We need a small AC servo motor, cables included, for the nozzle lift on our placement machines. It makes quick strokes all day, so I want 60 W at 3,000 rpm (0.19 N m), short peaks of 0.65 N m, and 5,000 rpm at the top. Plan on 20,000 a year. It's a mid-priced industrial part: it shouldn't be fancy, but a failure stops a machine. There's no brake or gearbox.

The machine side is fixed. The flange is 42 mm square with a 34 h7 pilot, 2 mm high, and four M3 screws on a 48 mm circle, put in from the motor side. The shaft end is 7 h6, stands 24 mm out of the face, and has two flats at right angles, 15 mm long and 6.5 mm across. The first 20 mm takes the coupling. It sees 98 N sideways at the middle of that length and 30 N endwise, either way. Behind the face we have 95 mm. Nothing may stand out past the 42 mm square except the cable exits, 12 mm at most and on one side only, with the cables leaving toward the shaft. Keep it under 550 g with its leads.

The amplifier gives three phases of up to 200 V, 0.53 A continuous and 1.8 A peak. It also gives 5 V at 150 mA for the feedback. It wants 2,000 pulses a turn as A, B and Z on three differential pairs, and for the first half second after power-up it wants U, V and W on those same pairs. Everything ends in one latching 2 x 9-way plug at 2.5 mm pitch, 200 mm of cable run from the motor, plus an earth wire to an M4 stud. Technicians will tug and twist those cables. It's indoors and warm, with a little oil about: IP40, class F insulation.

The designer's answer:

**What the lift asks of the motor**

Distances are in mm behind the mounting face unless stated otherwise.

- Rated torque is 60 W / 314 rad/s = 0.191 N m on 0.53 A, so the motor needs at least 0.36 N m/A. The peak needs 0.65 / 1.8 = 0.36 N m/A too, with the iron near saturation.
- The side load acts 14 in front of the face. With bearings centred at 4 and 49.5, the front one carries 98 × 63.5 / 45.5 = 137 N and the rear one 39 N.
- M3 screw heads must pass down the corners of the body, so the body's own screws can't stand there.

**Design decisions**

1. **Body in three lengths.** A front flange, an extruded frame and a rear bracket share the 42 square. Long bolts through all three would save threads, but the flange could not then be fixed until the bracket was on. I use four short M2.5 screws from each end, placed like a pinwheel beside the corners. The corners are hollowed to a 3 radius round the 5.5 heads of the M3 screws, which leaves about 0.2.

2. **Stator wound in segments.** A one-piece ring would have to be wound through its 1.2 slot openings. At the tooth tips only 0.6 separates the copper of neighbouring coils, and most of that is paper, so there is no lane for a needle. Twelve separate teeth are wound in the open and then dovetailed into a ring of 38. Each is 70 laminations of 0.35 silicon steel, clinched in the die.

3. **Winding.** Each tooth has 104 turns of 0.2 wire, and four coils in series make a phase of 15.6 ohms. With the magnets at 80 °C I estimate 0.38 N m/A. Rated current then gives 0.53 × 0.38 = 0.20 N m, of which iron and bearings take about 0.01. The price is heat: 3 × 0.53² × 15.6 = 13 W with cold copper and 20 W at 155 °C, at 17 A/mm² in the wire. So the windings are cast in epoxy and the frame is shrunk on the steel, which gives the heat a solid path to the flange.

4. **Insulation.** Aramid liners run 1.5 past the stack into PPS end caps. With the step over the liner's edge, the path from wire to steel is 1.7.

5. **Rotor.** Eight poles of N42UH magnets surround a steel core. Twelve slots and eight poles cog every 15 degrees, so the magnets stand in two rows offset by 7.5. Glass tape brings the rotor to 22.74 in a bore of 23.4, an air gap of 0.33. A brass plate at each end takes balancing putty.

6. **Core on shaft.** A key would weaken a 9 mm shaft and fix the angle for no benefit, since the encoder is set to the magnets afterwards. The core is pressed on with 0.015 of interference, on two end lands that grip over 4.2 each. That is about 130 MPa of pressure and, at a friction of 0.12, about 17 N m against a peak of 0.65. Retaining compound covers light fits.

7. **Shaft and bearings.** The shaft is C45. Under the front bearing, bending is 98 × 18 = 1,764 N mm, or 35 MPa at 8 across. Tripled for the sharp shoulder and the press fit, that is 105 MPa, against about 250 for C45 in rotating bending. A 608 is held both ways in the flange by a shoulder and a retaining ring. A 626 floats in the bracket under a two-turn wave spring: 55 N at 1.7 of travel. If tolerances and heat widen its room by 0.56, 55 × 1.14 / 1.7 = 37 N remain, still above the 30 N thrust. Both bearings have C3 clearance, because tight journals and a warm rotor use up a normal one.

8. **Feedback.** A resolver stands heat better, but it needs a converter to give A, B and Z. I use a glass disc with 2,000 lines at a radius of 10.5, which is one every 33 µm. The gap to the mask is 0.15, so a lamp parallel within 1.5 degrees blurs the lines by 8 µm. A graded shim sets the gap. Two dowels hold the detector board's edge at its radius, and the board slides 0.15 each way along them for trimming.

9. **Commutation without keys.** Direct current holds the rotor at a pole, and the hub is turned on its round seat until the U track changes. Slots in the encoder base trim the last 4 degrees each way.

10. **Cables that get tugged.** A knot or a tie inside would need height. Instead a hexagonal ferrule is crimped on each sheath and sits in its outlet, where a six-sided seat takes twist and a rib at each end takes pull and push. An NBR bush closes each entry. The earth core lies in a loop, so a pull reaches it last.

**How each family is made at 20,000 a year**

- Flange, bracket and encoder base: die-cast A380. Drafted outside, with about 0.5 of stock where fits are turned.
- Frame: 6063-T6 extrusion, sawn, bored and tapped. One constant outline, hollows included.
- Laminations (16.8 million a year) and balance plates: stamped.
- Cover and outlets: moulded PBT-GF30. End caps and lamp holder: moulded PPS-GF40, which stands soldering.
- Shaft, core and hub: turned; the shaft's seats are ground.
- Bushes: pressed NBR. Boards: FR4, but the class F laminate FR-5 for the connection board. Nameplate: die-cut polyester.
- Bought: bearings, magnets, spring, disc, mask, lamp, photo IC, screws, plug and contacts.

**Wiring**

- The three phases enter through a sleeved slot in the frame to a ring-shaped board on the coil pins. Earth goes to a screw in the frame.
- Eight encoder cores go to a plug on the main board. The cover's slot is open to its rim, so it slides on over the plugged cores.
- Three phases, eight encoder cores and the shield use 12 of the 18 ways.

**Order of assembly and service**

1. Wind the segments, join the ring and solder on the connection board.
2. Shrink the frame over it at 180 °C. Once it is cold, solder the phase leads and cast the resin.
3. Build and balance the magnet pack. Press the front bearing on the shaft, add flange and retaining ring, then press on the pack and the rear bearing.
4. Guide the rotor in, screw down the flange, and fit spring and bracket.
5. Fit base, detector board, shim and disc. Set the hub, trim the board, then fit holder and main board.
6. Plug in the encoder cable, and fit cover, earth, bushes, ferrules and outlets. Then load the plug, crimp the earth terminal and the shield's splice, and tie the harness.

For service, the encoder outlet comes off first and then the cover. The main board lifts off with two screws. The cast stator is replaced whole with its frame.

**Check against the brief**

| Target | Verdict |
|---|---|
| 60 W at 3,000 rpm | 0.19 N m by calculation with the magnets at 80 °C, no reserve; missed at 100 °C, with 0.187. The stack must be made longer; to be tested hot |
| 0.65 N m peak at 1.8 A | about 0.66 estimated, but 0.64 at 100 °C, so it needs the longer stack too; to be tested. The r.m.s. torque of strokes all day has to be worked out from the buyer's cycle |
| 5,000 rpm on 200 V | about 190 V estimated at peak torque; to be tested |
| 98 N side, 30 N end load | met by calculation: 105 MPa at the shaft's shoulder against about 250, 37 N of spring at worst; bearing life to be tested |
| Flange, pilot, screws, shaft end | met: 42 square, pilot 34 h7 and 2 high, four 3.5 holes on 48; end 7 h6, 24 out, flats 15 long and 6.5 across |
| 95 mm behind the face | met, 82 |
| Exits within 12 mm, one side, cables forward | met by the outlets, 9.5; missed by the encoder cable, which has to pass the power outlet and, lying free, bows out to about 16. The encoder outlet must move off centre until its cable runs straight forward beside the power outlet, held down by a clip. It then overhangs the hollow corner and needs a floor of its own there; the bend of the cable and its cores and the place of the outlet's screws have to be worked out |
| 550 g | met by estimate, 460 g, with about 25 g more if the cables are counted apart |
| Feedback signals | missed: disc, photo IC and wires are there, but the line drivers and the switch from U, V and W to A, B and Z are not yet drawn on the main board; the 150 mA is to be tested. The board must get an RS-422 driver for the three pairs and a half-second switch ahead of it, both rated well above 100 °C; their room, current and heat are still open, and the board's connector has only 5 °C to spare |
| 200 mm cable run, plug and M4 earth | met, about 250 of sheath on the shorter cable |
| Tug and twist | to be tested |
| IP40 | to be tested; the gap round the shaft is 0.3. The NBR bushes stand oil; the cable sheaths must be specified for it |
| Class F | wire, paper, resin and connection board are class F; the board is FR-5, since ordinary FR4 is good for about 130 °C and not 155; the phase leads must be ordered for 155 °C, and the winding temperature is to be tested |
| Mid price | not costed; parts and the encoder's setting time must be priced before release |

Weak spots that stay open:

- The main board is expected to reach about 100 °C at rated torque, and its cable connector is good for 105 °C. The drivers will add heat, so one for 125 °C must replace it.
- Torque and voltage both run close to the amplifier's limits. The longer stack, for which 13 mm are free but, at about 8 g per mm, the 550 g allow only about 8, needs fewer turns of thicker wire, and both sums must be redone.
- The encoder needs a gauged shim and settings on the live signal, which is skilled work on every motor.

The model that follows still has the old encoder outlet, main board and stack. All three hold up its release: the amplifier can't run the motor without its signals, the 12 mm is fixed by the brief, and the torque falls short when the magnets are hot.

design.py (build123d, millimetres) builds the pieces and their assembly, and ends with product, the parts list, where each made piece names the folder of its shop programs. Its other words: bodies: what moves as one, the first standing still; joins: how the copies of a body hold; joints: a tree, each at 0 in the pose drawn; flexible: thin and springy; cables: drawn only; order: each copy with the way it comes from, and how far; show: about six seconds of the product at work; stands: false if it is held, hung or bolted down; mounted: what a wall, door or bench holds; part_of: the larger machine; carries: the load of its use; yearly: how many are made in a year; spec: the ratings, loads, sizes and flows of such a product; drives: what moves each axis; tools: tool points with their payload; tolerances: datums, sizes and fits that matter, by piece. Part 1 of 3:

FILE: design.py
"""Round pieces are drawn about z, the motor's axis, which runs from the mounting face to the rear.
Seen from behind, the nameplate is on +y and the cable outlets are on -x.
A name that ends in _AT is a distance behind the mounting face."""
import math

from build123d import *


# Housing
SIDE = 42
LENGTH = 82
HOLLOW, HOLLOW_R = 14, 3  # the corners are hollowed from here out, for the heads of the M3 mounting screws
LOBE_CHAMFER, LOBE_R = 1.5, 0.8
CAST_DRAFT, CORE_DRAFT, NOTCH_DRAFT, STOCK = 1.5, 5, 3, 0.5  # die castings: outside, inside, screw seats, and machining stock
LEAD_IN = 0.3
TIE = (11, 18.6)  # the body screws stand like a pinwheel, four from each end
TIE_D, TIE_LENGTH, TIE_CLEAR, TIE_SEAT_D, TIE_NOTCH = 2.5, 8, 2.9, 5, 4
TIE_THREAD, TIE_DRILL = 7.5, 9
TAP_DRILL = {1.6: 1.25, 2: 1.6, 2.5: 2.05}
PITCH = {1.6: 0.35, 2: 0.4, 2.5: 0.45}
SPIGOT_H, SPIGOT_WALL, SPIGOT_PLAY = 2, 2, 0.03

# Limits by ISO 286 for the shaft end, the journals, the pilot and the bearing seats
FITS = {"7 h6": (6.991, 7), "8 k5": (8.001, 8.007), "6 k5": (6.001, 6.006), "34 h7": (33.975, 34), "22 H7": (22, 22.021), "19 H6": (19, 19.013)}

FLANGE_T, FLANGE_CORNERS = 5, 57
PILOT_D, PILOT_H = 33.99, 2
MOUNT_CIRCLE, MOUNT_D = 48, 3.5
FACE_GROOVE_D, FACE_BOSS_D, FACE_GROOVE_DEPTH = 30.6, 23, 1.2
FLANGE_SEAT_AT = 3
SHAFT_HOLE_D = 8.6
FRONT_BOSS_D, FRONT_BOSS_AT, FRONT_WEB_AT = 26.4, 9.6, 1.8
RELIEF_D, RELIEF = 15, 0.6  # keeps the castings off the inner rings

# Bearings, as bore, outside and width, with the outside of the inner ring
FRONT_BEARING, FRONT_RING_D, FRONT_BEARING_AT = (8, 22, 7), 12.5, 0.5  # 608
REAR_BEARING, REAR_RING_D, REAR_BEARING_AT = (6, 19, 6), 10.2, 46.5  # 626
FRONT_SEAT_D, REAR_SEAT_D = FRONT_BEARING[1] + 0.01, REAR_BEARING[1] + 0.007  # H7 and H6; the rear ring floats
CLIP_AT = FRONT_BEARING_AT + FRONT_BEARING[2]
CLIP_T, CLIP_GROOVE_D, CLIP_GROOVE_W = 1, 23, 1.1  # DIN 472 22 x 1
WAVE_AT = REAR_BEARING_AT + REAR_BEARING[2]
# The wave spring has two turns, crest to crest, and 32 N/mm: 55 N as fitted, and 37 N, more than the rated thrust,
# when tolerances, the bearings' play and heat have widened its room by 0.56.
WAVE_D, WAVE_BORE, WAVE_T, WAVE_FREE, WAVE_FITTED, WAVE_PRESS = 18.6, 14.6, 0.3, 3.1, 1.4, 0.35

# Frame
BRACKET_AT = 50.5
FRAME_L = BRACKET_AT - FLANGE_T
STATOR_D, SHRINK_FIT = 38, 0.06  # still tight when the frame has grown by 0.03 with the heat
STATOR_SEAT_D, REAR_BORE_D = STATOR_D - SHRINK_FIT, 37.4  # the step between them stops the stator
FIELD_AT, FIELD_L, FIELD_W, FIELD_DEPTH = 28.5, 42, 21.5, 0.2  # the nameplate's field
FIELD_R = 1.1  # the cutter rounds the field's corners
LEAD_SLOT_AT, LEAD_SLOT, SLEEVE_T = 44.1, (7.4, 3.4), 0.4
EARTH_AT, EARTH_Y, EARTH_D, EARTH_LENGTH, EARTH_WASHER_T = 40.6, 5.8, 2.5, 4, 0.4  # behind the stack, where the wall is thicker
LUG_TURN, EARTH_LOOP_R = 203, 5.4  # the earth core lies in a loop under the outlet

# Rear bracket
BRACKET_T = 5
COVER_AT = BRACKET_AT + BRACKET_T
REAR_BOSS_D, REAR_BOSS_H, REAR_WEB = 24, 5, 3
BRACKET_SEAT = 2.3
PLATFORM_D, PLATFORM_H = 37.7, 1  # centres the cover and carries the encoder
ENCODER_PILOT_D, ENCODER_PILOT_H, REAR_HOLE_D = 12, 1.5, 6.8
CLAMP_R, CLAMP_D, CLAMP_LENGTH, CLAMP_THREAD, CLAMP_BOSS_D = 16.4, 2, 8, 5.6, 4.6  # the encoder's two screws

# Encoder cover
COVER_L = LENGTH - COVER_AT
COVER_WALL, COVER_DRAFT, PIN_DRAFT, COVER_EDGE_R, COVER_INNER_R = 2, 1, 0.55, 0.3, 0.5
COVER_SCREW = (-18.3, 11)
COVER_SCREW_D, COVER_SCREW_LENGTH, COVER_HOLE_D, COVER_BOSS_D = 2.5, 28, 2.7, 4.6
STEP, STEP_DEPTH, STEP_R = (-11.7, 7.9), 2.7, 2.5  # two corners of the end are lowered for the screw heads
CORE_SLOT_W, CORE_SLOT_END = 2.8, 76.7  # open to the rim, so that the cover goes on over the plugged cores
RIB_W, RIB_X, PILOT_HOLE_D, PILOT_HOLE_DEPTH = 4.6, -13.4, 1.8, 6.8  # take the outlet's screws

# Cable outlets and their bushes
POWER_D, ENCODER_D = 6, 5
POWER_OUTLET_AT, POWER_OUTLET_L, POWER_OUTLET_W, POWER_FOOT_L = 23, 22.7, 20, 27.3
POWER_SLOPE, POWER_SLOPE_R = 3.4, 2.2
POWER_SCREWS_AT, POWER_SCREW_Y, POWER_SCREW_D, POWER_SCREW_LENGTH, POWER_FOOT = (27.7, 47.9), 7.9, 2, 5, 2.2
ENCODER_OUTLET_AT, ENCODER_OUTLET_L, ENCODER_OUTLET_W, ENCODER_SLOPE = 63.8, 15.5, 18.4, (5.8, 4.6)
ENCODER_SCREW_AT, ENCODER_SCREW_Y, ENCODER_SCREW_D, ENCODER_SCREW_LENGTH, ENCODER_FOOT = 74.7, 7.2, 2.2, 8, 1.8
OUTLET_WALL, OUTLET_FRONT, OUTLET_DRAFT, OUTLET_EDGE_R, OUTLET_INNER_R = 1.3, 1.5, 1, 0.8, 0.35
OUTLET_NOTCH, OUTLET_HOLE_D = 4.5, 2.4
BUSH_FLOOR, BUSH_NECK, BUSH_TAIL, BUSH_HEAD = 1, 1.05, 1.2, 1.6  # rubber under and round the cable
BUSH_HEAD_L, BUSH_TAIL_L, BUSH_SQUEEZE = 4, 1.2, 0.3  # squeezed 15% upright and 29% across
TONGUE_T, TONGUE_SQUEEZE = 1.8, 0.2  # the encoder bush's tongue shuts the cover's slot
# A hexagonal ferrule is crimped on each sheath. Its seat takes a twist, and the ribs at its ends a pull or a push.
FERRULE_X, FERRULE_L, FERRULE_WALL, FERRULE_PLAY, SEAT_END_PLAY, SEAT_RIB = 4.1, 3, 0.9, 0.1, 0.2, 0.9
CORES_X = FERRULE_X + FERRULE_L + SEAT_END_PLAY + SEAT_RIB

# Stator: 12 segments of 70 laminations
TEETH, LAMINATIONS, LAMINATION_T = 12, 70, 0.35
STACK_AT, STACK_L = 14.5, LAMINATIONS * LAMINATION_T
STACK_END = STACK_AT + STACK_L
STATOR_BORE = 23.4
TOOTH_W, TIP_X, YOKE_X, SLOT_OPENING = 3, 12.3, 16.7, 1.2
DOVETAIL_AT_R, DOVETAIL_R, DOVETAIL_OUT, DOVETAIL_PLAY = 18.15, 0.4, 0.28, 0.02
INTERLOCKS, INTERLOCK_D, INTERLOCK_H = [(13.3, 0), (15.2, 0)], 1, 0.18
STACK_HOLE_X, STACK_HOLE_D, CAP_PEG_D, CAP_PEG_L = 17.8, 0.9, 0.8, 1.2
# The liner runs on past each end of the stack, into a rebate of the cap: 1.7 from wire to steel, where 200 V ask for 1.5.
LINER, LINER_OUT, LINER_LAP, LINER_PLAY = 0.2, 1.5, 1.2, 0.02
CAP_T, CAP_DRAFT, CAP_POCKET, CHEEK_H, CHEEK_X, CHEEK_LIP = 2, 0.5, (3.3, 1.3, 1), 4.2, 17.5, 0.2
COIL_X, COIL_BUILD = (TIP_X + LINER, 15.9), (1.35, 2)  # deeper at the yoke
TURNS, WIRE_D, COIL_OHMS = 104, 0.2, 3.9
PIN, PIN_D, PIN_L, PIN_FIT, PIN_DEPTH = (16.65, 1.3), 0.5, 4, 0.05, 1.4
PIN_NOTCH_W, PIN_NOTCH_H, START_SLOT_W = 4, 0.8, 1
PIN_AT = STACK_END + CHEEK_H - PIN_NOTCH_H - PIN_DEPTH
POTTING_AT, POTTING_END, POTTING_RELIEF_AT, POTTING_RELIEF_D = 10, 46, 44.9, 25
LINK_BOARD_AT = STACK_END + CHEEK_H
LINK_BOARD_D, LINK_BOARD_BORE, BOARD_T = 35.4, 24, 1
PIN_HOLE_D, LEAD_HOLE_D, LEAD_PAD_R, LEAD_ANGLES = 0.7, 0.7, 13.4, (168, 180, 192)
LEAD_PITCH, LEAD_BEND_R, LEAD_BEND_X = 1.9, 6, -17.4

# Rotor: 8 poles in two rows
POLES, SKEW = 8, 7.5
CORE_D, CORE_BORE, GLUE = 18.5, 9, 0.03
MAGNET_T, MAGNET_EDGE, MAGNET_SPAN = 2, 0.7, 42
WRAP_D = 22.74  # leaves an air gap of 0.33
PLATE_D, PLATE_BORE, PLATE_T, PLATE_HOLE_D, PLATE_HOLE_R = 21.6, CORE_BORE + 0.1, 2, 2, 7.6

# Shaft: the end is 7 h6 with two flats at right angles
SHAFT_TIP_AT, SHAFT_D, SHAFT_END_L = -24, 6.995, 20
FLAT_L, FLAT_DEPTH, SHAFT_TURN = 15, 0.5, 26
JOURNAL_FIT, CORE_FIT = 0.004, 0.015
CORE_LAND, CORE_RELIEF_D = 4.5, 8.9  # the core grips at its ends only, and goes on with 4 kN
CENTRE_DEPTH = 1.3
COLLAR_D, ABUTMENT_D, NECK_D, HUB_SEAT_D = 11, 8, 5.8, 4.99
SHIM_D, SHIM_T = 10, 0.5  # between the shaft's shoulder and the hub, picked from 0.2 to 0.8 to give the disc its gap

# Encoder
BASE_AT, BASE_D, BASE_T = COVER_AT + PLATFORM_H, 37.2, 3.5
BASE_BORE, CLAMP_SLOT_W, CLAMP_SWING = ENCODER_PILOT_D + 0.03, 2.3, 4
BASE_POCKET_DEPTH = 1.5
DECK_AT = BASE_AT + BASE_T
DETECTOR_X, DETECTOR_W, DETECTOR_R, DETECTOR_T = 7.6, 20, 16.9, 0.8
# The detector board's edge lies against two dowels, which fix the mask's radius and angle. The board slides 0.15 each way
# along them, which turns the slits 0.8 degrees against the disc's lines; its screws stand outside the disc.
DOWEL_Y, DOWEL_D, DOWEL_L, DOWEL_OUT = 5.5, 2, 4, 1
DOWEL_FIT = 0.02  # oversize pins in H7 holes, since nothing else keeps them off the disc
DETECTOR_SCREW, DETECTOR_SCREW_D, DETECTOR_SCREW_LENGTH, DETECTOR_HOLE_D = (12.2, 8), 1.6, 3, 1.9
TRACK_R = 10.5  # the middle of the disc's tracks, where lamp, mask and detector stand
# The lines are 33 um apart. Light that is parallel within 1.5 degrees blurs them by 8 um across the gap, which is 0.1 when hot.
CHIP, CHIP_T, MASK_T, MASK_GAP = 3, 1, 0.5, 0.15
DISC_AT = DECK_AT + DETECTOR_T + CHIP_T + MASK_T + MASK_GAP
DISC_D, DISC_BORE, DISC_T = 25, 9, 1
HUB_D, HUB_L, HUB_BORE, HUB_SPIGOT_D, HUB_SPIGOT_L = 13, 6.5, 5, DISC_BORE - 0.2, 1.5  # the disc has room to be centred by its lines
HUB_AT = DISC_AT + DISC_T - HUB_SPIGOT_L
SET_SCREW_Z, SET_SCREW_D, SET_SCREW_LENGTH = 4.2, 2.5, 4
HOLDER_H, HOLDER_BORE, HOLDER_WALL, HOLDER_DRAFT = 10, 26, 1.1, 0.6
BAY_W, BAY_R = DETECTOR_W + 0.8, 17.4  # the holder's bay round the detector board
POST_R, POST_ANGLE, POST_D, POST_HOLE_D, POST_SCREW_D, POST_SCREW_LENGTH = 15.9, 57, 4.6, 2.3, 2, 14
PEG_R, PEG_ANGLE, PEG_D, PEG_L, PEG_HOLE_D = 15.2, 130, 1.4, 1.5, 1.6  # the pegs pass the detector board however it is slid
LAMP_D, LAMP_L, LAMP_LENS_H, LAMP_RIM_D, LAMP_RIM_T, LAMP_LEGS = 4.7, 4, 1, 5.4, 0.4, 2.54  # TO-46
LAMP_TAB, LAMP_TAB_ANGLE = 1, 45  # the square index tab on the rim of a TO-46 can, and its angle from the cathode
TAB_SLOT_L, TAB_SLOT_W, TAB_BOSS_D = 3.4, 1.6, 2.6  # its slot in the holder, with a boss round the end
LAMP_STANDOFF, LAMP_HOLE_D, LAMP_TUBE_L, LAMP_WALL, LAMP_PLAY, SHELF_T = 0.5, 0.8, 4.5, 0.85, 0.1, 1.9
STRIP_X, STRIP_PINS, STRIP_PITCH, STRIP_HOLE_D = 15.1, 8, 1.27, 0.7
STRIP_SOCKET_H, STRIP_ENGAGED = 4.4, 2.8
MAIN_BOARD_AT = DECK_AT + HOLDER_H
MAIN_BOARD_D, BOARD_HOLE_D, DRIVER_NOTCH_D = 36.6, 2.2, 6
SOCKET_X, SOCKET, SOCKET_WAYS = -11.5, (4.3, 10, 2.9), 8  # JST SH, side entry; its mouth is at SOCKET_X
SOCKET_PLUG_OUT = 1.4

# Labels
LABEL_T = 0.15
NAMEPLATE_AT, NAMEPLATE, NAMEPLATE_R = 29, (20.4, 30.6), 1.5
DOT_AT, DOT_D = 68.3, 9.6
SEAL_AT, SEAL_L = 46.3, 19.7

# Harness
PLUG_WAYS, PLUG_PITCH = 9, 2.5
PLUG_BODY, PLUG_SHROUD = (24, 10, 6.6), (26, 6.8, 8.4)
CAVITY, CONTACT_L, CONTACT_Y, BARB = 1.8, 7.5, 1.5, 0.3
BAND_T, PAIR_PITCH = 1.3, 5.8
CORE_WIRE_D, PHASE_WIRE_D, EARTH_WIRE_D = 0.8, 1.2, 1.8

LOW = (Align.CENTER, Align.CENTER, Align.MIN)
HIGH = (Align.CENTER, Align.CENTER, Align.MAX)
FROM_X = (Align.MIN, Align.CENTER)


def polar(radius, angle):
    return radius * math.cos(math.radians(angle)), radius * math.sin(math.radians(angle))


def turned(point, angle):
    c, s = polar(1, angle)
    return point[0] * c - point[1] * s, point[0] * s + point[1] * c


def around(point, count):
    """A point and its copies, evenly spaced about the axis."""
    return [turned(point, 360 * k / count) for k in range(count)]


def lean(height, draft):
    return height * math.tan(math.radians(draft))


def outline(corners, plane=Plane.XY):
    """A face from corners (x, y) or (x, y, radius)."""
    with BuildSketch(plane) as face:
        Polygon(*[corner[:2] for corner in corners], align=None)
        for x, y, radius in [corner for corner in corners if len(corner) > 2]:
            fillet(face.vertices().sort_by_distance((x, y, 0))[0], radius)
    return face.sketch


def mirrored(half):
    """The corners of an outline that is symmetric about x, from those on +y."""
    return [*[(x, -y, *radius) for x, y, *radius in half], *half[::-1]]


def profile(corners):
    """Half a section (r, z), to be revolved about the axis."""
    return outline(corners, Plane.XZ)


def drafted(sketch, height, angle):
    """A sketch in a plane square to z, extruded up or down; its sides lean in by the angle, or out if that is negative."""
    plane = Plane((0, 0, sketch.bounding_box().min.Z), z_dir=(0, 0, height))
    prisms = [Solid.extrude(face, (0, 0, height)) for face in sketch.faces()]
    return [prism.draft(prism.faces().filter_by(Plane.XY, reverse=True), plane, angle) for prism in prisms]


def section_corners():
    """The outline that frame, bracket and cover share."""
    half, lobe = SIDE / 2, HOLLOW - LOBE_CHAMFER
    quarter = [(half, lobe, LOBE_R), (half - LOBE_CHAMFER, HOLLOW, LOBE_R), (HOLLOW, HOLLOW, HOLLOW_R),
               (HOLLOW, half - LOBE_CHAMFER, LOBE_R), (lobe, half, LOBE_R)]
    return [(*turned(corner, 90 * k), corner[2]) for k in range(4) for corner in quarter]


def screw_notches(z, to_corner=False):
    """Seats for the heads of the body screws, open to the sides, and in the bracket to the hollow corners too."""
    with BuildSketch(Plane.XY.offset(z)) as notches:
        for k, place in enumerate(TIES):
            with Locations(Location(place, 90 + 90 * k)):
                if to_corner:
                    with Locations((TIE_SEAT_D / 2, TIE_SEAT_D / 2)):
                        RectangleRounded(2 * TIE_SEAT_D, 2 * TIE_SEAT_D, TIE_SEAT_D / 2)
                else:
                    Circle(TIE_SEAT_D / 2)
                    Rectangle(TIE_SEAT_D, TIE_NOTCH, align=FROM_X)
    return notches.sketch


TIES = around((-TIE[0], TIE[1]), 4)
COVER_SCREWS = around(COVER_SCREW, 2)
CLAMPS = around((0, CLAMP_R), 2)
POSTS = around(polar(POST_R, POST_ANGLE), 2)
PEGS = around(polar(PEG_R, PEG_ANGLE), 2)
DETECTOR_SCREWS = [(DETECTOR_SCREW[0], side * DETECTOR_SCREW[1]) for side in (1, -1)]
DOWELS = [(DETECTOR_X - (DOWEL_D + DOWEL_FIT) / 2, side * DOWEL_Y) for side in (1, -1)]
STRIP = [(STRIP_X, (k - (STRIP_PINS - 1) / 2) * STRIP_PITCH) for k in range(STRIP_PINS)]
LAMP_PINS = [(TRACK_R, side * LAMP_LEGS / 2) for side in (1, -1)]
TAB_SLOT = Pos(TRACK_R, 0) * Rot(0, 0, 90 + LAMP_TAB_ANGLE)
POWER_SCREWS = [(at, side * POWER_SCREW_Y) for at in POWER_SCREWS_AT for side in (1, -1)]
ENCODER_SCREWS = [(ENCODER_SCREW_AT, side * ENCODER_SCREW_Y) for side in (1, -1)]
TOOTH_ANGLES = [360 / TEETH * (k + 0.5) for k in range(TEETH)]
CAP_PINS = [(PIN[0], side * PIN[1]) for side in (-1, 1)]
PINS = [turned(place, angle) for angle in TOOTH_ANGLES for place in CAP_PINS]
LEAD_PADS = [polar(LEAD_PAD_R, angle) for angle in LEAD_ANGLES]
LEAD_AT = LINK_BOARD_AT + BOARD_T + PHASE_WIRE_D / 2


def outlet_side(z0):
    """The side that carries the outlets, for a piece that begins at z0: x along the axis, z outward."""
    return Plane((-SIDE / 2, 0, -z0), x_dir=(0, 0, 1), z_dir=(-1, 0, 0))


# ---------------------------------------------------------------- housing

def flange_casting():
    """The front flange as it leaves the die, which parts at the rear of the square plate."""
    front, parting, spigot_top, boss_top = -PILOT_H - STOCK, FLANGE_T + STOCK, FLANGE_T + SPIGOT_H, FRONT_BOSS_AT + STOCK
    groove_floor, groove_lean = FACE_GROOVE_DEPTH - PILOT_H, lean(FACE_GROOVE_DEPTH + STOCK, 2 * CORE_DRAFT)
    spigot, seat, boss = STATOR_SEAT_D / 2, FRONT_SEAT_D / 2, FRONT_BOSS_D / 2
    seat_floor, relief_floor = FRONT_BEARING_AT + STOCK, FRONT_BEARING_AT - RELIEF
    with BuildPart() as casting:
        with BuildSketch(Plane.XY.offset(parting)):
            Rectangle(SIDE, SIDE)
            Circle(FLANGE_CORNERS / 2, mode=Mode.INTERSECT)
        extrude(amount=-FLANGE_T - 2 * STOCK)
        draft(casting.faces().filter_by(Plane.XY, reverse=True), Plane.XY.offset(parting), -CAST_DRAFT)
        # pilot, spigot and bearing boss
        revolve(profile([(0, front), (PILOT_D / 2 + STOCK - 0.1, front), (PILOT_D / 2 + STOCK + 0.1, -STOCK, 0.6), (spigot + STOCK, -STOCK),
                         (spigot + STOCK, parting), (spigot + STOCK - 0.1, spigot_top), (0, spigot_top)]), Axis.Z)
        with Locations((0, 0, spigot_top)):
            Cone(boss, boss - lean(boss_top - spigot_top, CORE_DRAFT), boss_top - spigot_top, align=LOW)
        # the groove in the face, the room behind it and the cored bearing seat
        revolve(profile([(FACE_BOSS_D / 2 - groove_lean / 2, front), (FACE_GROOVE_D / 2 + groove_lean / 2, front),
                         (FACE_GROOVE_D / 2 - groove_lean / 2, groove_floor, 0.8), (FACE_BOSS_D / 2 + groove_lean / 2, groove_floor, 0.8)]),
                Axis.Z, mode=Mode.SUBTRACT)
        room_lean = lean(spigot_top - FRONT_WEB_AT, CORE_DRAFT)
        revolve(profile([(boss, spigot_top), (boss + room_lean, FRONT_WEB_AT, 1), (spigot - SPIGOT_WALL - room_lean, FRONT_WEB_AT, 1),
                         (spigot - SPIGOT_WALL, spigot_top)]), Axis.Z, mode=Mode.SUBTRACT)
        revolve(profile([(0, front), (SHAFT_HOLE_D / 2 - 0.8, front), (SHAFT_HOLE_D / 2 - 0.5, relief_floor), (RELIEF_D / 2, relief_floor),
                         (RELIEF_D / 2 + seat_floor - relief_floor, seat_floor), (seat - 0.85, seat_floor, 0.8), (seat - 0.25, boss_top), (0, boss_top)]),
                Axis.Z, mode=Mode.SUBTRACT)
        add(drafted(screw_notches(FLANGE_SEAT_AT), front - FLANGE_SEAT_AT, -NOTCH_DRAFT), mode=Mode.SUBTRACT)
    return casting.part


def flange_front_cut():
    """What the lathe leaves of the pilot and the mounting face, from the axis outward."""
    pilot = PILOT_D / 2
    return [(0, -PILOT_H), (pilot - LEAD_IN, -PILOT_H), (pilot, LEAD_IN - PILOT_H), (pilot, 0), (SIDE, 0)]


def flange_rear_cut():
    spigot, top = (STATOR_SEAT_D - SPIGOT_PLAY) / 2, FLANGE_T + SPIGOT_H
    return [(spigot - LEAD_IN, top), (spigot, top - LEAD_IN), (spigot, FLANGE_T), (SIDE, FLANGE_T)]


def make_front_flange():
    seat, groove, far = FRONT_SEAT_D / 2, CLIP_GROOVE_D / 2, 2 * FRONT_BOSS_AT
    with BuildPart() as flange:
        add(flange_casting())
        revolve(profile([*flange_front_cut(), (SIDE, -far), (0, -far)]), Axis.Z, mode=Mode.SUBTRACT)
        revolve(profile([*flange_rear_cut(), (SIDE, far), (flange_rear_cut()[0][0], far)]), Axis.Z, mode=Mode.SUBTRACT)
        # bearing seat, with the groove of the retaining ring
        revolve(profile([(0, FRONT_BEARING_AT), (seat, FRONT_BEARING_AT), (seat, CLIP_AT), (groove, CLIP_AT), (groove, CLIP_AT + CLIP_GROOVE_W),
                         (seat, CLIP_AT + CLIP_GROOVE_W), (seat, FRONT_BOSS_AT - LEAD_IN), (seat + LEAD_IN, FRONT_BOSS_AT),
                         (SIDE, FRONT_BOSS_AT), (SIDE, far), (0, far)]), Axis.Z, mode=Mode.SUBTRACT)
        Hole(SHAFT_HOLE_D / 2)
        with PolarLocations(MOUNT_CIRCLE / 2, 4, 45):
            Hole(MOUNT_D / 2)
        with Locations(*TIES):
            Hole(TIE_CLEAR / 2)
    return flange.part


def frame_bore():
    """The frame's bore, from the front."""
    seat, rear, step, chamfer_ = STATOR_SEAT_D / 2, REAR_BORE_D / 2, STACK_END - FLANGE_T, 0.4
    return [(seat + chamfer_, 0), (seat, chamfer_), (seat, step), (rear, step), (rear, FRAME_L - chamfer_), (rear + chamfer_, FRAME_L)]


def make_frame():
    side = outlet_side(FLANGE_T)
    with BuildPart() as frame:
        extrude(outline(section_corners()), amount=FRAME_L)
        revolve(profile([(0, 0), *frame_bore(), (0, FRAME_L)]), Axis.Z, mode=Mode.SUBTRACT)
        for end in (Location((0, 0, FRAME_L)), Location((0, 0, 0), (180, 0, 0))):
            with Locations(*[Pos(*place) * end for place in TIES]):
                Hole(TIE_D / 2, TIE_THREAD)
                Hole(TAP_DRILL[TIE_D] / 2, TIE_DRILL)
        with BuildSketch(Plane((0, SIDE / 2, FIELD_AT - FLANGE_T), x_dir=(0, 0, 1), z_dir=(0, 1, 0))):
            RectangleRounded(FIELD_L, FIELD_W, FIELD_R)
        extrude(amount=-FIELD_DEPTH, mode=Mode.SUBTRACT)
        # under the power outlet: its screws, the earth screw and the way for the leads
        with BuildSketch(side):
            with Locations(*POWER_SCREWS):
                Circle(POWER_SCREW_D / 2)
            with Locations((EARTH_AT, EARTH_Y)):
                Circle(EARTH_D / 2)
            with Locations((LEAD_SLOT_AT, 0)):
                SlotOverall(*LEAD_SLOT, rotation=90)
        extrude(amount=-SIDE / 4, mode=Mode.SUBTRACT)
    return frame.part


def bracket_casting():
    """The rear bracket as it leaves the die, which parts at the front of the plate."""
    parting, platform = -STOCK, BRACKET_T + PLATFORM_H + STOCK
    pilot_top, boss_top = BRACKET_T + PLATFORM_H + ENCODER_PILOT_H, -REAR_BOSS_H - STOCK
    spigot, seat, boss, pilot = REAR_BORE_D / 2, REAR_SEAT_D / 2, REAR_BOSS_D / 2, ENCODER_PILOT_D / 2
    seat_floor = WAVE_AT + WAVE_FITTED - BRACKET_AT - STOCK
    relief_floor, room_lean = seat_floor + STOCK + RELIEF, lean(REAR_WEB + SPIGOT_H, CORE_DRAFT)
    with BuildPart() as casting:
        add(drafted(outline(section_corners(), Plane.XY.offset(parting)), BRACKET_T + 2 * STOCK, CAST_DRAFT))
        # spigot, platform, the encoder's pilot and the bearing boss
        revolve(profile([(0, -SPIGOT_H), (spigot + STOCK - 0.1, -SPIGOT_H), (spigot + STOCK, parting), (PLATFORM_D / 2 + STOCK, BRACKET_T),
                         (PLATFORM_D / 2 + STOCK - 0.2, platform), (pilot + STOCK, platform), (pilot + STOCK - 0.1, pilot_top), (0, pilot_top)]), Axis.Z)
        with Locations((0, 0, -SPIGOT_H)):
            Cone(boss - lean(-SPIGOT_H - boss_top, CORE_DRAFT), boss, -SPIGOT_H - boss_top, align=HIGH)
        revolve(profile([(boss, -SPIGOT_H), (spigot - SPIGOT_WALL, -SPIGOT_H), (spigot - SPIGOT_WALL - room_lean, REAR_WEB, 1), (boss + room_lean, REAR_WEB, 1)]),
                Axis.Z, mode=Mode.SUBTRACT)
        with Locations(*[(x, y, -SPIGOT_H) for x, y in CLAMPS]):
            Cone(CLAMP_BOSS_D / 2 - 0.2, CLAMP_BOSS_D / 2 + 0.2, BRACKET_T + SPIGOT_H, align=LOW)
        # the cored bearing seat and the way for the shaft
        revolve(profile([(0, boss_top), (seat - 0.25, boss_top), (seat - 0.85, seat_floor, 0.8), (WAVE_BORE / 2 - 0.2, seat_floor), (WAVE_BORE / 2 - 1.3, relief_floor),
                         (REAR_HOLE_D / 2 + 0.4, relief_floor), (REAR_HOLE_D / 2, pilot_top), (0, pilot_top)]), Axis.Z, mode=Mode.SUBTRACT)
        add(drafted(screw_notches(BRACKET_SEAT, to_corner=True), BRACKET_T, -NOTCH_DRAFT), mode=Mode.SUBTRACT)
    return casting.part


def bracket_front_cut():
    spigot = (REAR_BORE_D - SPIGOT_PLAY) / 2
    return [(spigot - LEAD_IN, -SPIGOT_H), (spigot, LEAD_IN - SPIGOT_H), (spigot, 0), (SIDE, 0)]


def bracket_rear_cut():
    pilot, platform, deck = ENCODER_PILOT_D / 2, PLATFORM_D / 2, BRACKET_T + PLATFORM_H
    return [(pilot - LEAD_IN, deck + ENCODER_PILOT_H), (pilot, deck + ENCODER_PILOT_H - LEAD_IN), (pilot, deck), (platform - LEAD_IN, deck),
            (platform, deck - LEAD_IN), (platform, BRACKET_T), (SIDE, BRACKET_T)]


def make_rear_bracket():
    seat, floor, far = REAR_SEAT_D / 2, WAVE_AT + WAVE_FITTED - BRACKET_AT, 3 * BRACKET_T
    with BuildPart() as bracket:
        add(bracket_casting())
        revolve(profile([*bracket_front_cut(), (SIDE, -far), (bracket_front_cut()[0][0], -far)]), Axis.Z, mode=Mode.SUBTRACT)
        revolve(profile([*bracket_rear_cut(), (SIDE, far), (bracket_rear_cut()[0][0], far)]), Axis.Z, mode=Mode.SUBTRACT)
        revolve(profile([(0, floor), (seat, floor), (seat, LEAD_IN - REAR_BOSS_H), (seat + LEAD_IN, -REAR_BOSS_H),
                         (SIDE, -REAR_BOSS_H), (SIDE, -far), (0, -far)]), Axis.Z, mode=Mode.SUBTRACT)
        with Locations(*TIES):
            Hole(TIE_CLEAR / 2)
        with Locations(*COVER_SCREWS):
            Hole(COVER_SCREW_D / 2)
        with Locations(*[(x, y, BRACKET_T + PLATFORM_H) for x, y in CLAMPS]):
            Hole(CLAMP_D / 2, CLAMP_THREAD)
            Hole(TAP_DRILL[CLAMP_D] / 2)
    return bracket.part


def cover_steps(z, grow=0):
    """The two lowered corners of the cover's end."""
    with BuildSketch(Plane.XY.offset(z)) as steps:
        with Locations(*around((STEP[0] - SIDE / 4, STEP[1] + SIDE / 4), 2)):
            RectangleRounded(SIDE / 2 + 2 * grow, SIDE / 2 + 2 * grow, STEP_R + grow)
    return steps.sketch


def cover_room():
    """The inside of the cover, less the bosses of its screws and the ribs for those of the outlet."""
    flat, hollow, depth = SIDE / 2 - COVER_WALL, HOLLOW - COVER_WALL, COVER_L - COVER_WALL
    quarter = [(flat, hollow, 1), (hollow, hollow, HOLLOW_R + COVER_WALL), (hollow, flat, 1)]
    rib_z = ENCODER_SCREW_AT - COVER_AT - RIB_W / 2
    with BuildPart() as room:
        add(drafted(outline([(*turned(corner, 90 * k), corner[2]) for k in range(4) for corner in quarter]), depth, COVER_DRAFT))
        fillet(room.faces().sort_by(Axis.Z)[-1].edges(), COVER_INNER_R)
        add(drafted(cover_steps(depth - STEP_DEPTH, COVER_WALL), 2 * STEP_DEPTH, -2 * COVER_DRAFT), mode=Mode.SUBTRACT)
        with Locations(*COVER_SCREWS):
            Cone(COVER_BOSS_D / 2, COVER_BOSS_D / 2 + lean(depth, 0.7), depth, align=LOW, mode=Mode.SUBTRACT)
        with BuildSketch(Plane.XY.offset(rib_z), mode=Mode.PRIVATE) as ribs:
            with Locations(*[(-SIDE / 2, y) for _, y in ENCODER_SCREWS]):
                RectangleRounded(SIDE / 2 + RIB_X, RIB_W, 1, align=FROM_X)
        add(drafted(ribs.sketch, COVER_L - rib_z, -COVER_DRAFT), mode=Mode.SUBTRACT)
    return room.part


def make_encoder_cover():
    side, seat = outlet_side(COVER_AT), COVER_L - STEP_DEPTH
    with BuildPart() as cover:
        add(drafted(outline(section_corners()), COVER_L, COVER_DRAFT))
        fillet(cover.faces().sort_by(Axis.Z)[-1].edges(), COVER_EDGE_R)
        # a flat seat for the outlet
        with Locations((-SIDE / 2, 0, 0)):
            Box(COVER_WALL / 2, ENCODER_OUTLET_W, seat, align=(Align.MIN, Align.CENTER, Align.MIN))
        add(drafted(cover_steps(seat), 2 * STEP_DEPTH, -2 * COVER_DRAFT), mode=Mode.SUBTRACT)
        add(cover_room(), mode=Mode.SUBTRACT)
        with Locations(*[(x, y, seat / 2) for x, y in COVER_SCREWS]):
            waist, mouth = COVER_HOLE_D / 2, COVER_HOLE_D / 2 + lean(seat / 2, PIN_DRAFT)
            Cone(waist, mouth, seat / 2, align=LOW, mode=Mode.SUBTRACT)
            Cone(mouth, waist, seat / 2, align=HIGH, mode=Mode.SUBTRACT)
        with BuildSketch(side):
            with Locations((COVER_AT, 0)):
                SlotOverall(2 * (CORE_SLOT_END - COVER_AT), CORE_SLOT_W)
        extrude(amount=-2 * COVER_WALL, taper=2, mode=Mode.SUBTRACT)
        with Locations(*[side.location * Pos(*place) for place in ENCODER_SCREWS]):
            Hole(PILOT_HOLE_D / 2, PILOT_HOLE_DEPTH)
    return cover.part


# ---------------------------------------------------------------- outlets: x along the cable, z off the motor

def cable_height(cable):
    return cable / 2 + BUSH_FLOOR


def outlet_height(cable):
    return cable + BUSH_FLOOR + BUSH_TAIL + OUTLET_WALL


def arch(cable, rubber, x):
    """The section of a bush: round over the cable, flat on the motor."""
    radius, middle = cable / 2 + rubber, cable_height(cable)
    foot = radius + lean(middle, OUTLET_DRAFT)
    with BuildSketch(Plane.YZ.offset(x)) as face:
        with BuildLine():
            Polyline((-radius, middle), (-foot, 0), (foot, 0), (radius, middle))
            ThreePointArc((radius, middle), (0, middle + radius), (-radius, middle))
        make_face()
    return face.sketch


def outlet_notches(places, foot):
    with BuildSketch(Plane.XY.offset(foot)) as notches:
        for x, y in places:
            with Locations((x, y + math.copysign(OUTLET_NOTCH / 2, y))):
                SlotCenterToCenter(OUTLET_NOTCH, OUTLET_NOTCH, rotation=90)
    return notches.sketch


def outlet_chamber(start, end, half):
    """A chamber between two cross walls, from half its section (y, z)."""
    top = half[-1][1]
    with BuildPart() as chamber:
        extrude(outline([*half, *[(-y, z) for y, z in half[::-1]]], Plane.YZ.offset(start)), amount=end - start, dir=(1, 0, 0))
        extrude(outline([(start, 0), (end, 0), (end - lean(top, OUTLET_DRAFT), top), (start + lean(top, OUTLET_DRAFT), top)], Plane.XZ),
                amount=SIDE, both=True, mode=Mode.INTERSECT)
    return chamber.part


def outlet_room(cable, wide, end, roof):
    """The inside of an outlet: the bush's tail, the ferrule's seat between its two ribs, and the room for the cores under the line of the roof."""
    middle, top = cable_height(cable), outlet_height(cable) - OUTLET_WALL
    tail, flat = cable / 2 + BUSH_TAIL + 0.1, cable / 2 + FERRULE_WALL + FERRULE_PLAY
    corner, seat = flat / math.cos(math.radians(30)), FERRULE_X - SEAT_END_PLAY
    with BuildPart() as room:
        add(drafted(outline(mirrored([(CORES_X, wide, 0.6), (end, wide, 0.6)])), outlet_height(cable), OUTLET_DRAFT))
        extrude(outline(roof, Plane.XZ), amount=SIDE, both=True, mode=Mode.INTERSECT)
        eaves = room.faces().filter_by(Plane.XY).sort_by(Axis.Z)[-1].edges().filter_by(Axis.X)
        fillet(eaves, OUTLET_INNER_R)
        extrude(arch(cable, BUSH_NECK - BUSH_SQUEEZE, 0), amount=OUTLET_FRONT + BUSH_TAIL_L / 2, dir=(1, 0, 0))
        add(outlet_chamber(OUTLET_FRONT, seat - SEAT_RIB, [(tail + lean(top, OUTLET_DRAFT), 0), (tail, top)]))
        add(outlet_chamber(seat, CORES_X - SEAT_RIB, [(corner + lean(middle, OUTLET_DRAFT), 0), (corner, middle), (corner / 2, middle + flat)]))
        extrude(arch(cable, FERRULE_PLAY, OUTLET_FRONT + BUSH_TAIL_L / 2), amount=CORES_X - OUTLET_FRONT, dir=(1, 0, 0))
    return room.part


def power_outlet_room():
    end, top, slope = POWER_OUTLET_L - OUTLET_WALL, outlet_height(POWER_D) - OUTLET_WALL, POWER_SLOPE - 0.6 * OUTLET_WALL
    blend = POWER_SLOPE_R - OUTLET_WALL
    return outlet_room(POWER_D, POWER_OUTLET_W / 2 - OUTLET_WALL, end + 1,
                       [(0, 0), (end + 0.1, 0), (end - 0.1, top - slope, blend), (end - 0.1 - slope, top, blend), (0, top)])


def encoder_outlet_room():
    end, top, (run, drop) = ENCODER_OUTLET_L - OUTLET_WALL, outlet_height(ENCODER_D) - OUTLET_WALL, ENCODER_SLOPE
    return outlet_room(ENCODER_D, ENCODER_D / 2 + BUSH_TAIL + 0.1, end, [(0, 0), (end + 1, 0), (end + 1, top - drop), (end + 1 - run, top), (0, top)])


def encoder_outlet_pockets():
    # the thick sides are cored from below
    length = ENCODER_SCREW_AT - ENCODER_OUTLET_AT - OUTLET_NOTCH / 2 - OUTLET_WALL - OUTLET_FRONT
    inner, outer = ENCODER_D / 2 + BUSH_TAIL + OUTLET_WALL, ENCODER_OUTLET_W / 2 - OUTLET_WALL
    with BuildSketch() as pockets:
        with Locations(*[(OUTLET_FRONT, side * (inner + outer) / 2) for side in (1, -1)]):
            RectangleRounded(length, outer - inner, 0.6, align=FROM_X)
    return drafted(pockets.sketch, outlet_height(ENCODER_D) - OUTLET_WALL, OUTLET_DRAFT)


def make_power_outlet():
    height, screws = outlet_height(POWER_D), [(at - POWER_OUTLET_AT, y) for at, y in POWER_SCREWS]
    with BuildPart() as outlet:
        with BuildSketch():
            Rectangle(POWER_OUTLET_L, POWER_OUTLET_W, align=FROM_X)
        extrude(amount=height, taper=OUTLET_DRAFT)
        chamfer(outlet.faces().sort_by(Axis.Z)[-1].edges().sort_by(Axis.X)[-1], POWER_SLOPE)
        fillet([edge for edge in outlet.edges().filter_by(Axis.Y) if edge.center().Z > 1 and edge.center().X > 1], POWER_SLOPE_R)
        sides = [outlet.faces().sort_by(Axis.Y)[k] for k in (0, -1)]
        fillet([edge for side in sides for edge in side.edges() if edge.center().Z > 1 and edge.center().X > 1], OUTLET_EDGE_R)
        with BuildSketch():
            with Locations((POWER_FOOT_L, 0)):
                RectangleRounded(POWER_FOOT_L / 2, POWER_OUTLET_W + 1, 2, align=(Align.MAX, Align.CENTER))
        extrude(amount=POWER_FOOT, taper=OUTLET_DRAFT)
        add(drafted(outlet_notches(screws[:2], POWER_FOOT), height, -OUTLET_DRAFT), mode=Mode.SUBTRACT)
        add(power_outlet_room(), mode=Mode.SUBTRACT)
        with Locations(*screws):
            Hole(OUTLET_HOLE_D / 2)
    return outlet.part


def make_encoder_outlet():
    height, (run, drop) = outlet_height(ENCODER_D), ENCODER_SLOPE
    screws = [(at - ENCODER_OUTLET_AT, y) for at, y in ENCODER_SCREWS]
    with BuildPart() as outlet:
        with BuildSketch():
            Rectangle(ENCODER_OUTLET_L, ENCODER_OUTLET_W, align=FROM_X)
        extrude(amount=height, taper=OUTLET_DRAFT)
        extrude(outline([(ENCODER_OUTLET_L - run, height), (ENCODER_OUTLET_L, height - drop), (ENCODER_OUTLET_L, height)], Plane.XZ),
                amount=SIDE, both=True, mode=Mode.SUBTRACT)
        sides = [outlet.faces().sort_by(Axis.Y)[k] for k in (0, -1)]
        fillet([edge for side in sides for edge in side.edges() if edge.center().Z > 1 and edge.center().X > 1], OUTLET_EDGE_R)
        add(drafted(outlet_notches(screws, ENCODER_FOOT), height, -OUTLET_DRAFT), mode=Mode.SUBTRACT)
        add(encoder_outlet_room(), mode=Mode.SUBTRACT)
        add(encoder_outlet_pockets(), mode=Mode.SUBTRACT)
        with Locations(*screws):
            Hole(OUTLET_HOLE_D / 2)
    return outlet.part


def bush(cable):
    """The outlet's front wall sits in the neck and squeezes the rubber onto the cable."""
    with BuildPart() as rubber:
        extrude(arch(cable, BUSH_HEAD, 0), amount=BUSH_HEAD_L, dir=(-1, 0, 0))
        fillet(rubber.faces().sort_by(Axis.X)[0].edges().filter_by(Axis.Y, reverse=True), 1)
        extrude(arch(cable, BUSH_NECK, 0), amount=OUTLET_FRONT + 0.1, dir=(1, 0, 0))
        extrude(arch(cable, BUSH_TAIL, OUTLET_FRONT + 0.1), amount=BUSH_TAIL_L, dir=(1, 0, 0))
        with Locations(Location((0, 0, cable_height(cable)), (0, 90, 0))):
            Hole(cable / 2)
    return rubber.part


def make_power_bush():
    return bush(POWER_D)


def make_encoder_bush():
    start = COVER_AT - ENCODER_OUTLET_AT
    with BuildPart() as rubber:
        add(bush(ENCODER_D))
        with Locations((start, 0, 0)):
            Box(OUTLET_FRONT + BUSH_TAIL_L - start, CORE_SLOT_W + TONGUE_SQUEEZE, TONGUE_T, align=(Align.MIN, Align.CENTER, Align.MAX))
    return rubber.part


def make_ferrule(cable):
    with BuildPart() as ferrule:
        with BuildSketch(Plane.YZ):
            RegularPolygon(cable / 2 + FERRULE_WALL, 6, major_radius=False)
            Circle(cable / 2, mode=Mode.SUBTRACT)
        extrude(amount=FERRULE_L)
    return ferrule.part


# ---------------------------------------------------------------- stator: a tooth lies along +x

def lamination_face():
    half, bore, outside = 180 / TEETH, STATOR_BORE / 2, STATOR_D / 2
    tip = bore * math.sin(math.radians(half)) - SLOT_OPENING / 2
    with BuildSketch() as face:
        Polygon((bore - 1, -tip), (TIP_X, -tip), (TIP_X, -TOOTH_W / 2), (YOKE_X, -TOOTH_W / 2), (YOKE_X, -lean(YOKE_X, half)), polar(STATOR_D, -half),
                polar(STATOR_D, half), (YOKE_X, lean(YOKE_X, half)), (YOKE_X, TOOTH_W / 2), (TIP_X, TOOTH_W / 2), (TIP_X, tip), (bore - 1, tip), align=None)
        Circle(outside, mode=Mode.INTERSECT)
        Circle(bore, mode=Mode.SUBTRACT)
        # a round dovetail locks each segment to the next, so that the ring holds together by itself
        with Locations(turned((DOVETAIL_AT_R, DOVETAIL_OUT), half)):
            Circle(DOVETAIL_R)
        with Locations(turned((DOVETAIL_AT_R, DOVETAIL_OUT), -half)):
            Circle(DOVETAIL_R + DOVETAIL_PLAY, mode=Mode.SUBTRACT)
    return face.sketch


def make_stator_lamination():
    """Two half-sheared pegs clinch it into the next one. The hole takes the cap's peg."""
    with BuildPart() as lamination:
        extrude(lamination_face(), amount=LAMINATION_T)
        with Locations((STACK_HOLE_X, 0)):
            Hole(STACK_HOLE_D / 2)
        with Locations(*INTERLOCKS):
            Cylinder(INTERLOCK_D / 2, LAMINATION_T + INTERLOCK_H, align=LOW)
            Cylinder(INTERLOCK_D / 2, INTERLOCK_H, align=LOW, mode=Mode.SUBTRACT)
    return lamination.part


def coil_side(x):
    """How far the coil's side stands from the middle of its tooth."""
    (inner, outer), (thin, thick) = COIL_X, COIL_BUILD
    return TOOTH_W / 2 + LINER + thin + (thick - thin) * (x - inner) / (outer - inner)


def slot_middle(x):
    return lean(x, 180 / TEETH)


def make_slot_liner():
    """One sheet along tip, tooth and yoke, about the middle of the stack. Its two flaps are folded over the wound coil, and part it from the next phase."""
    tooth, long_end = TOOTH_W / 2, YOKE_X - 2 * LINER
    short_end, tip, yoke = long_end - LINER_LAP, TIP_X + LINER, YOKE_X - LINER
    with BuildPart() as liner:
        with BuildSketch():
            Polygon((TIP_X, tooth), (YOKE_X, tooth), *[(x, slot_middle(x) - LINER_PLAY) for x in (YOKE_X, short_end)],
                    *[(x, slot_middle(x) - LINER_PLAY - LINER) for x in (short_end, yoke)], (yoke, tooth + LINER), (tip, tooth + LINER),
                    *[(x, coil_side(x)) for x in (tip, long_end)], *[(x, coil_side(x) + LINER) for x in (long_end, TIP_X)], align=None)
        extrude(amount=STACK_L / 2 + LINER_OUT, both=True)
    return liner.part


def cheek_plan(z):
    """The two cheeks of a cap, each wider than the coil."""
    (inner, outer), bore = COIL_X, STATOR_BORE / 2
    with BuildSketch(Plane.XY.offset(z)) as cheeks:
        Polygon(*mirrored([(x, slot_middle(x) - CHEEK_LIP / 2) for x in (bore - 1, inner)]), align=None)
        Polygon(*mirrored([(outer, coil_side(outer) + CHEEK_LIP), (CHEEK_X, coil_side(outer))]), align=None)
        Circle(bore, mode=Mode.SUBTRACT)
    return cheeks.sketch


def make_tooth_insulator():
    """An end cap on the stack at z = 0: a foot between the ends of the liners, the floor of the winding, and two cheeks."""
    (inner, outer), bore, tooth = COIL_X, STATOR_BORE / 2, TOOTH_W / 2
    tip, yoke, lug = slot_middle(bore) - SLOT_OPENING / 2 - 0.1, coil_side(outer), STACK_HOLE_X + STACK_HOLE_D / 2
    with BuildPart() as insulator:
        with BuildSketch(Plane.XY.offset(LINER_OUT), mode=Mode.PRIVATE) as foot:
            Polygon(*mirrored([(bore - 1, tip), (TIP_X, tip), (TIP_X, tooth), (YOKE_X, tooth), (YOKE_X, yoke), (CHEEK_X, yoke),
                               (CHEEK_X, STACK_HOLE_D), (lug, STACK_HOLE_D)]), align=None)
            Circle(bore, mode=Mode.SUBTRACT)
        add(drafted(foot.sketch, -LINER_OUT, CAP_DRAFT))
        add(drafted(cheek_plan(LINER_OUT), CHEEK_H - LINER_OUT, CAP_DRAFT))
        with BuildSketch(Plane((inner - 0.1, 0, LINER_OUT), x_dir=(0, 1, 0), z_dir=(1, 0, 0))):
            SlotOverall(TOOTH_W + 2 * LINER, 2 * (CAP_T - LINER_OUT))
            Rectangle(2 * TOOTH_W, CAP_T, align=(Align.CENTER, Align.MIN), mode=Mode.INTERSECT)
        extrude(amount=outer - inner + 0.2)
        with Locations((STACK_HOLE_X, 0)):
            Cone(CAP_PEG_D / 2 - 0.05, CAP_PEG_D / 2, CAP_PEG_L, align=HIGH)
        # a pocket over the stack's interlocks
        with BuildSketch():
            with Locations(((INTERLOCKS[0][0] + INTERLOCKS[1][0]) / 2, 0)):
                SlotOverall(*CAP_POCKET[:2])
        extrude(amount=CAP_POCKET[2], taper=2, mode=Mode.SUBTRACT)
        # the outer cheek has a notch for the pins and their wraps, and a slot that leads the start out from under the layers
        with Locations((outer, 0, CHEEK_H)):
            for width, depth in ((PIN_NOTCH_W, PIN_NOTCH_H), (START_SLOT_W, CHEEK_H - CAP_T)):
                Box(CHEEK_X - outer, width, depth, align=(Align.MIN, Align.CENTER, Align.MAX), mode=Mode.SUBTRACT)
        with Locations(*[(x, y, CHEEK_H - PIN_NOTCH_H) for x, y in CAP_PINS]):
            Hole((PIN_D - PIN_FIT) / 2, PIN_DEPTH)
    return insulator.part


def make_terminal_pin():
    with BuildPart() as pin:
        Cylinder(PIN_D / 2, PIN_L, align=LOW)
        chamfer(pin.edges().filter_by(GeomType.CIRCLE), 0.15)
    return pin.part


def coil_section(x, build):
    with BuildSketch(Plane.YZ.offset(x)) as face:
        RectangleRounded(TOOTH_W + 2 * (LINER + build), STACK_L + 2 * (CAP_T + build), CAP_T - LINER_OUT + build)
    return face.sketch


def make_coil():
    """The wound wire as one body, about the middle of the stack; each end is wrapped three times round its pin."""
    (inner, outer), (x, y) = COIL_X, PIN
    floor, wraps = STACK_L / 2 + CAP_T, STACK_L / 2 + CHEEK_H - PIN_NOTCH_H
    lead, reach = wraps + 1.5 * WIRE_D, (PIN_D + WIRE_D) / 2
    start = [(outer - WIRE_D, 0, floor + WIRE_D), (x, 0, floor + WIRE_D), (x, 0, lead), (x, reach - y, lead)]
    with BuildPart() as coil:
        loft([coil_section(inner, COIL_BUILD[0]), coil_section(outer, COIL_BUILD[1])])
        extrude(coil_section(inner, 0), amount=outer - inner, mode=Mode.SUBTRACT)
        with BuildLine() as wire:
            FilletPolyline(*start, radius=2 * WIRE_D)
        with BuildSketch(Plane(start[0], z_dir=(1, 0, 0))):
            Circle(WIRE_D / 2)
        sweep(path=wire.line)
        with BuildSketch(Plane((outer - WIRE_D, y, lead), z_dir=(1, 0, 0))):
            Circle(WIRE_D / 2)
        extrude(amount=x - reach - outer + WIRE_D)
        with Locations(*[(*place, wraps) for place in CAP_PINS]):
            Cylinder(PIN_D / 2 + WIRE_D, 3 * WIRE_D, align=LOW)
            Cylinder(PIN_D / 2, 3 * WIRE_D, align=LOW, mode=Mode.SUBTRACT)
    return coil.part


def lead_bend(k, angle):
    """A point of the bend in which a phase lead turns in through the frame's slot, with its direction; at 90 it lies on the board."""
    out, along = polar(1, angle)
    return (LEAD_BEND_X - LEAD_BEND_R * out, (1 - k) * LEAD_PITCH, LEAD_AT - LEAD_BEND_R * (1 - along)), (along, 0, out)


def lead_way(k):
    """A phase lead from the frame's slot, between two pins, to its pad; there its bare end turns down into the hole."""
    return [lead_bend(k, 70), lead_bend(k, 90), ((*LEAD_PADS[k], LEAD_AT), (1, 0.45 * (1 - k), 0))]

def make_encapsulation():
    """Resin round both ends of the windings, the connection board and the leads; z = 0 at the front of the stack."""
    # cast under vacuum, it fills the narrow gaps in the slots too
    (inner, outer), bore, middle = COIL_X, STATOR_BORE / 2, Plane.XY.offset(STACK_L / 2)
    front, step, end, relief = POTTING_AT - STACK_AT, POTTING_RELIEF_AT - STACK_AT, POTTING_END - STACK_AT, POTTING_RELIEF_D / 2
    with BuildPart() as wound:
        loft([coil_section(inner, COIL_BUILD[0]), coil_section(outer, COIL_BUILD[1])])
        extrude(cheek_plan(0), amount=STACK_L / 2 + CHEEK_H, both=True)
    with BuildPart() as resin:
        revolve(profile([(bore, front), (STATOR_SEAT_D / 2, front), (STATOR_SEAT_D / 2, 0), (bore, 0)]), Axis.Z)
        revolve(profile([(bore, STACK_L), (REAR_BORE_D / 2, STACK_L), (REAR_BORE_D / 2, end), (relief, end), (relief, step), (bore, step)]), Axis.Z)
        # the caps' feet with the ends of the liners, and the coils between their cheeks
        with BuildSketch(middle):
            RegularPolygon(CHEEK_X, TEETH, major_radius=False)
            with PolarLocations(CHEEK_X, TEETH, TOOTH_ANGLES[0]):
                Rectangle(2 * (STACK_HOLE_X + STACK_HOLE_D / 2 + 0.2 - CHEEK_X), 2 * STACK_HOLE_D)
        extrude(amount=STACK_L / 2 + LINER_OUT, both=True, mode=Mode.SUBTRACT)
        with Locations(*[Location((0, 0, STACK_L / 2), angle) for angle in TOOTH_ANGLES]):
            add(wound.part, mode=Mode.SUBTRACT)
        # the slot openings
        with BuildSketch(middle):
            with PolarLocations(bore, TEETH):
                Rectangle(TIP_X - bore + 0.3, SLOT_OPENING - 0.4, align=FROM_X)
        extrude(amount=STACK_L / 2 + LINER_OUT, both=True)
        with BuildSketch(Plane.XY.offset(STACK_L + CHEEK_H)):
            Circle(LINK_BOARD_D / 2)
            Circle(LINK_BOARD_BORE / 2, mode=Mode.SUBTRACT)
        extrude(amount=BOARD_T, mode=Mode.SUBTRACT)
        with Locations(*[(x, y, PIN_AT - STACK_AT) for x, y in PINS]):
            Cylinder(PIN_D / 2, PIN_L, align=LOW, mode=Mode.SUBTRACT)
        for k in range(len(LEAD_PADS)):
            slot, _, pad = [Vector(x, y, LEAD_AT - STACK_AT) for (x, y, _), _ in lead_way(k)]
            with BuildSketch(Plane(slot, z_dir=pad - slot)):
                Circle(PHASE_WIRE_D / 2 + 0.2)
            extrude(amount=(pad - slot).length, mode=Mode.SUBTRACT)
        # a plug keeps the resin off the earth screw's hole
        with Locations(outlet_side(STACK_AT).location * Pos(EARTH_AT, EARTH_Y)):
            Hole(EARTH_D / 2, EARTH_LENGTH - 0.2)
    return resin.part


def make_connection_board():
    with BuildPart() as board:
        with BuildSketch():
            Circle(LINK_BOARD_D / 2)
            Circle(LINK_BOARD_BORE / 2, mode=Mode.SUBTRACT)
        extrude(amount=BOARD_T)
        with Locations(*PINS):
            Hole(PIN_HOLE_D / 2)
        with Locations(*LEAD_PADS):
            Hole(LEAD_HOLE_D / 2)
    return board.part


# ---------------------------------------------------------------- rotor

SHAFT_END_AT = HUB_AT + HUB_L
# each step of the shaft: diameter, from, to
SHAFT_STEPS = [(SHAFT_D, SHAFT_TIP_AT, SHAFT_TIP_AT + SHAFT_END_L),
               (FRONT_BEARING[0] + JOURNAL_FIT, SHAFT_TIP_AT + SHAFT_END_L, CLIP_AT),
               (COLLAR_D, CLIP_AT, STACK_AT - PLATE_T),
               (CORE_BORE + CORE_FIT, STACK_AT - PLATE_T, STACK_END + PLATE_T + 0.5),
               (ABUTMENT_D, STACK_END + PLATE_T + 0.5, REAR_BEARING_AT),
               (REAR_BEARING[0] + JOURNAL_FIT, REAR_BEARING_AT, WAVE_AT + 0.5),
               (NECK_D, WAVE_AT + 0.5, HUB_AT - SHIM_T),
               (HUB_SEAT_D, HUB_AT - SHIM_T, SHAFT_END_AT)]
CORE_RELIEF = (CORE_RELIEF_D, STACK_AT + CORE_LAND, STACK_END - CORE_LAND)
SHAFT_LEAD_INS = (0, 1, 3, 5, 7)  # the steps that something is pushed onto


def shaft_outline():
    """From the tip to the rear end, with a lead-in on the side away from the collar."""
    points = []
    for k, (diameter, start, end) in enumerate(SHAFT_STEPS):
        radius = diameter / 2
        if k not in SHAFT_LEAD_INS:
            points += [(radius, start), (radius, end)]
        elif start < CLIP_AT:
            points += [(radius - LEAD_IN, start), (radius, start + LEAD_IN), (radius, end)]
        else:
            drop = min(LEAD_IN, radius - SHAFT_STEPS[k + 1][0] / 2) if end < SHAFT_END_AT else LEAD_IN
            points += [(radius, start), (radius, end - LEAD_IN), (radius - drop, end)]
    return [point for point, before in zip(points, [None, *points]) if before is None or math.dist(point, before) > 1e-6]


def make_shaft():
    with BuildPart() as shaft:
        centre, (relief, start, end) = lean(CENTRE_DEPTH, 30), CORE_RELIEF
        revolve(profile([(0, SHAFT_TIP_AT + CENTRE_DEPTH), (centre, SHAFT_TIP_AT), *shaft_outline(), (centre, SHAFT_END_AT), (0, SHAFT_END_AT - CENTRE_DEPTH)]), Axis.Z)
        revolve(profile([(relief / 2, start), (relief, start), (relief, end), (relief / 2, end)]), Axis.Z, mode=Mode.SUBTRACT)
        for angle in (0, 90):
            with Locations(Rot(0, 0, angle)):
                with Locations((SHAFT_D / 2 - FLAT_DEPTH, 0, SHAFT_TIP_AT)):
                    Box(SHAFT_D, SHAFT_D, FLAT_L, align=(Align.MIN, Align.CENTER, Align.MIN), mode=Mode.SUBTRACT)
    return shaft.part


def make_rotor_core():
    with BuildPart() as core:
        Cylinder(CORE_D / 2, STACK_L, align=LOW)
        Hole(CORE_BORE / 2)
        chamfer(core.edges().filter_by(GeomType.CIRCLE).filter_by(lambda edge: edge.radius < CORE_BORE / 2 + 1), LEAD_IN)
    return core.part


def magnet_face():
    """A loaf: the outer arc is tighter than the inner one, which smooths the field."""
    inner, half = CORE_D / 2 + GLUE, MAGNET_SPAN / 2
    with BuildSketch() as face:
        with BuildLine():
            ThreePointArc(polar(inner, half), (inner, 0), polar(inner, -half))
            ThreePointArc(polar(inner + MAGNET_EDGE, -half), (CORE_D / 2 + MAGNET_T, 0), polar(inner + MAGNET_EDGE, half))
            for angle in (half, -half):
                Line(polar(inner, angle), polar(inner + MAGNET_EDGE, angle))
        make_face()
    return face.sketch


def make_magnet():
    with BuildPart() as magnet:
        extrude(magnet_face(), amount=STACK_L / 2, dir=(0, 0, 1))
    return magnet.part


MAGNETS = [Location((0, 0, row * STACK_L / 2), 360 / POLES * k + row * SKEW) for row in range(2) for k in range(POLES)]


def make_magnet_wrap():
    """Glass tape and the resin that fills the hollows between the magnets."""
    with BuildPart() as wrap:
        Cylinder(WRAP_D / 2, STACK_L, align=LOW)
        Hole(CORE_D / 2 + GLUE + MAGNET_EDGE / 2)
        with Locations(*MAGNETS):
            add(make_magnet(), mode=Mode.SUBTRACT)
    return wrap.part
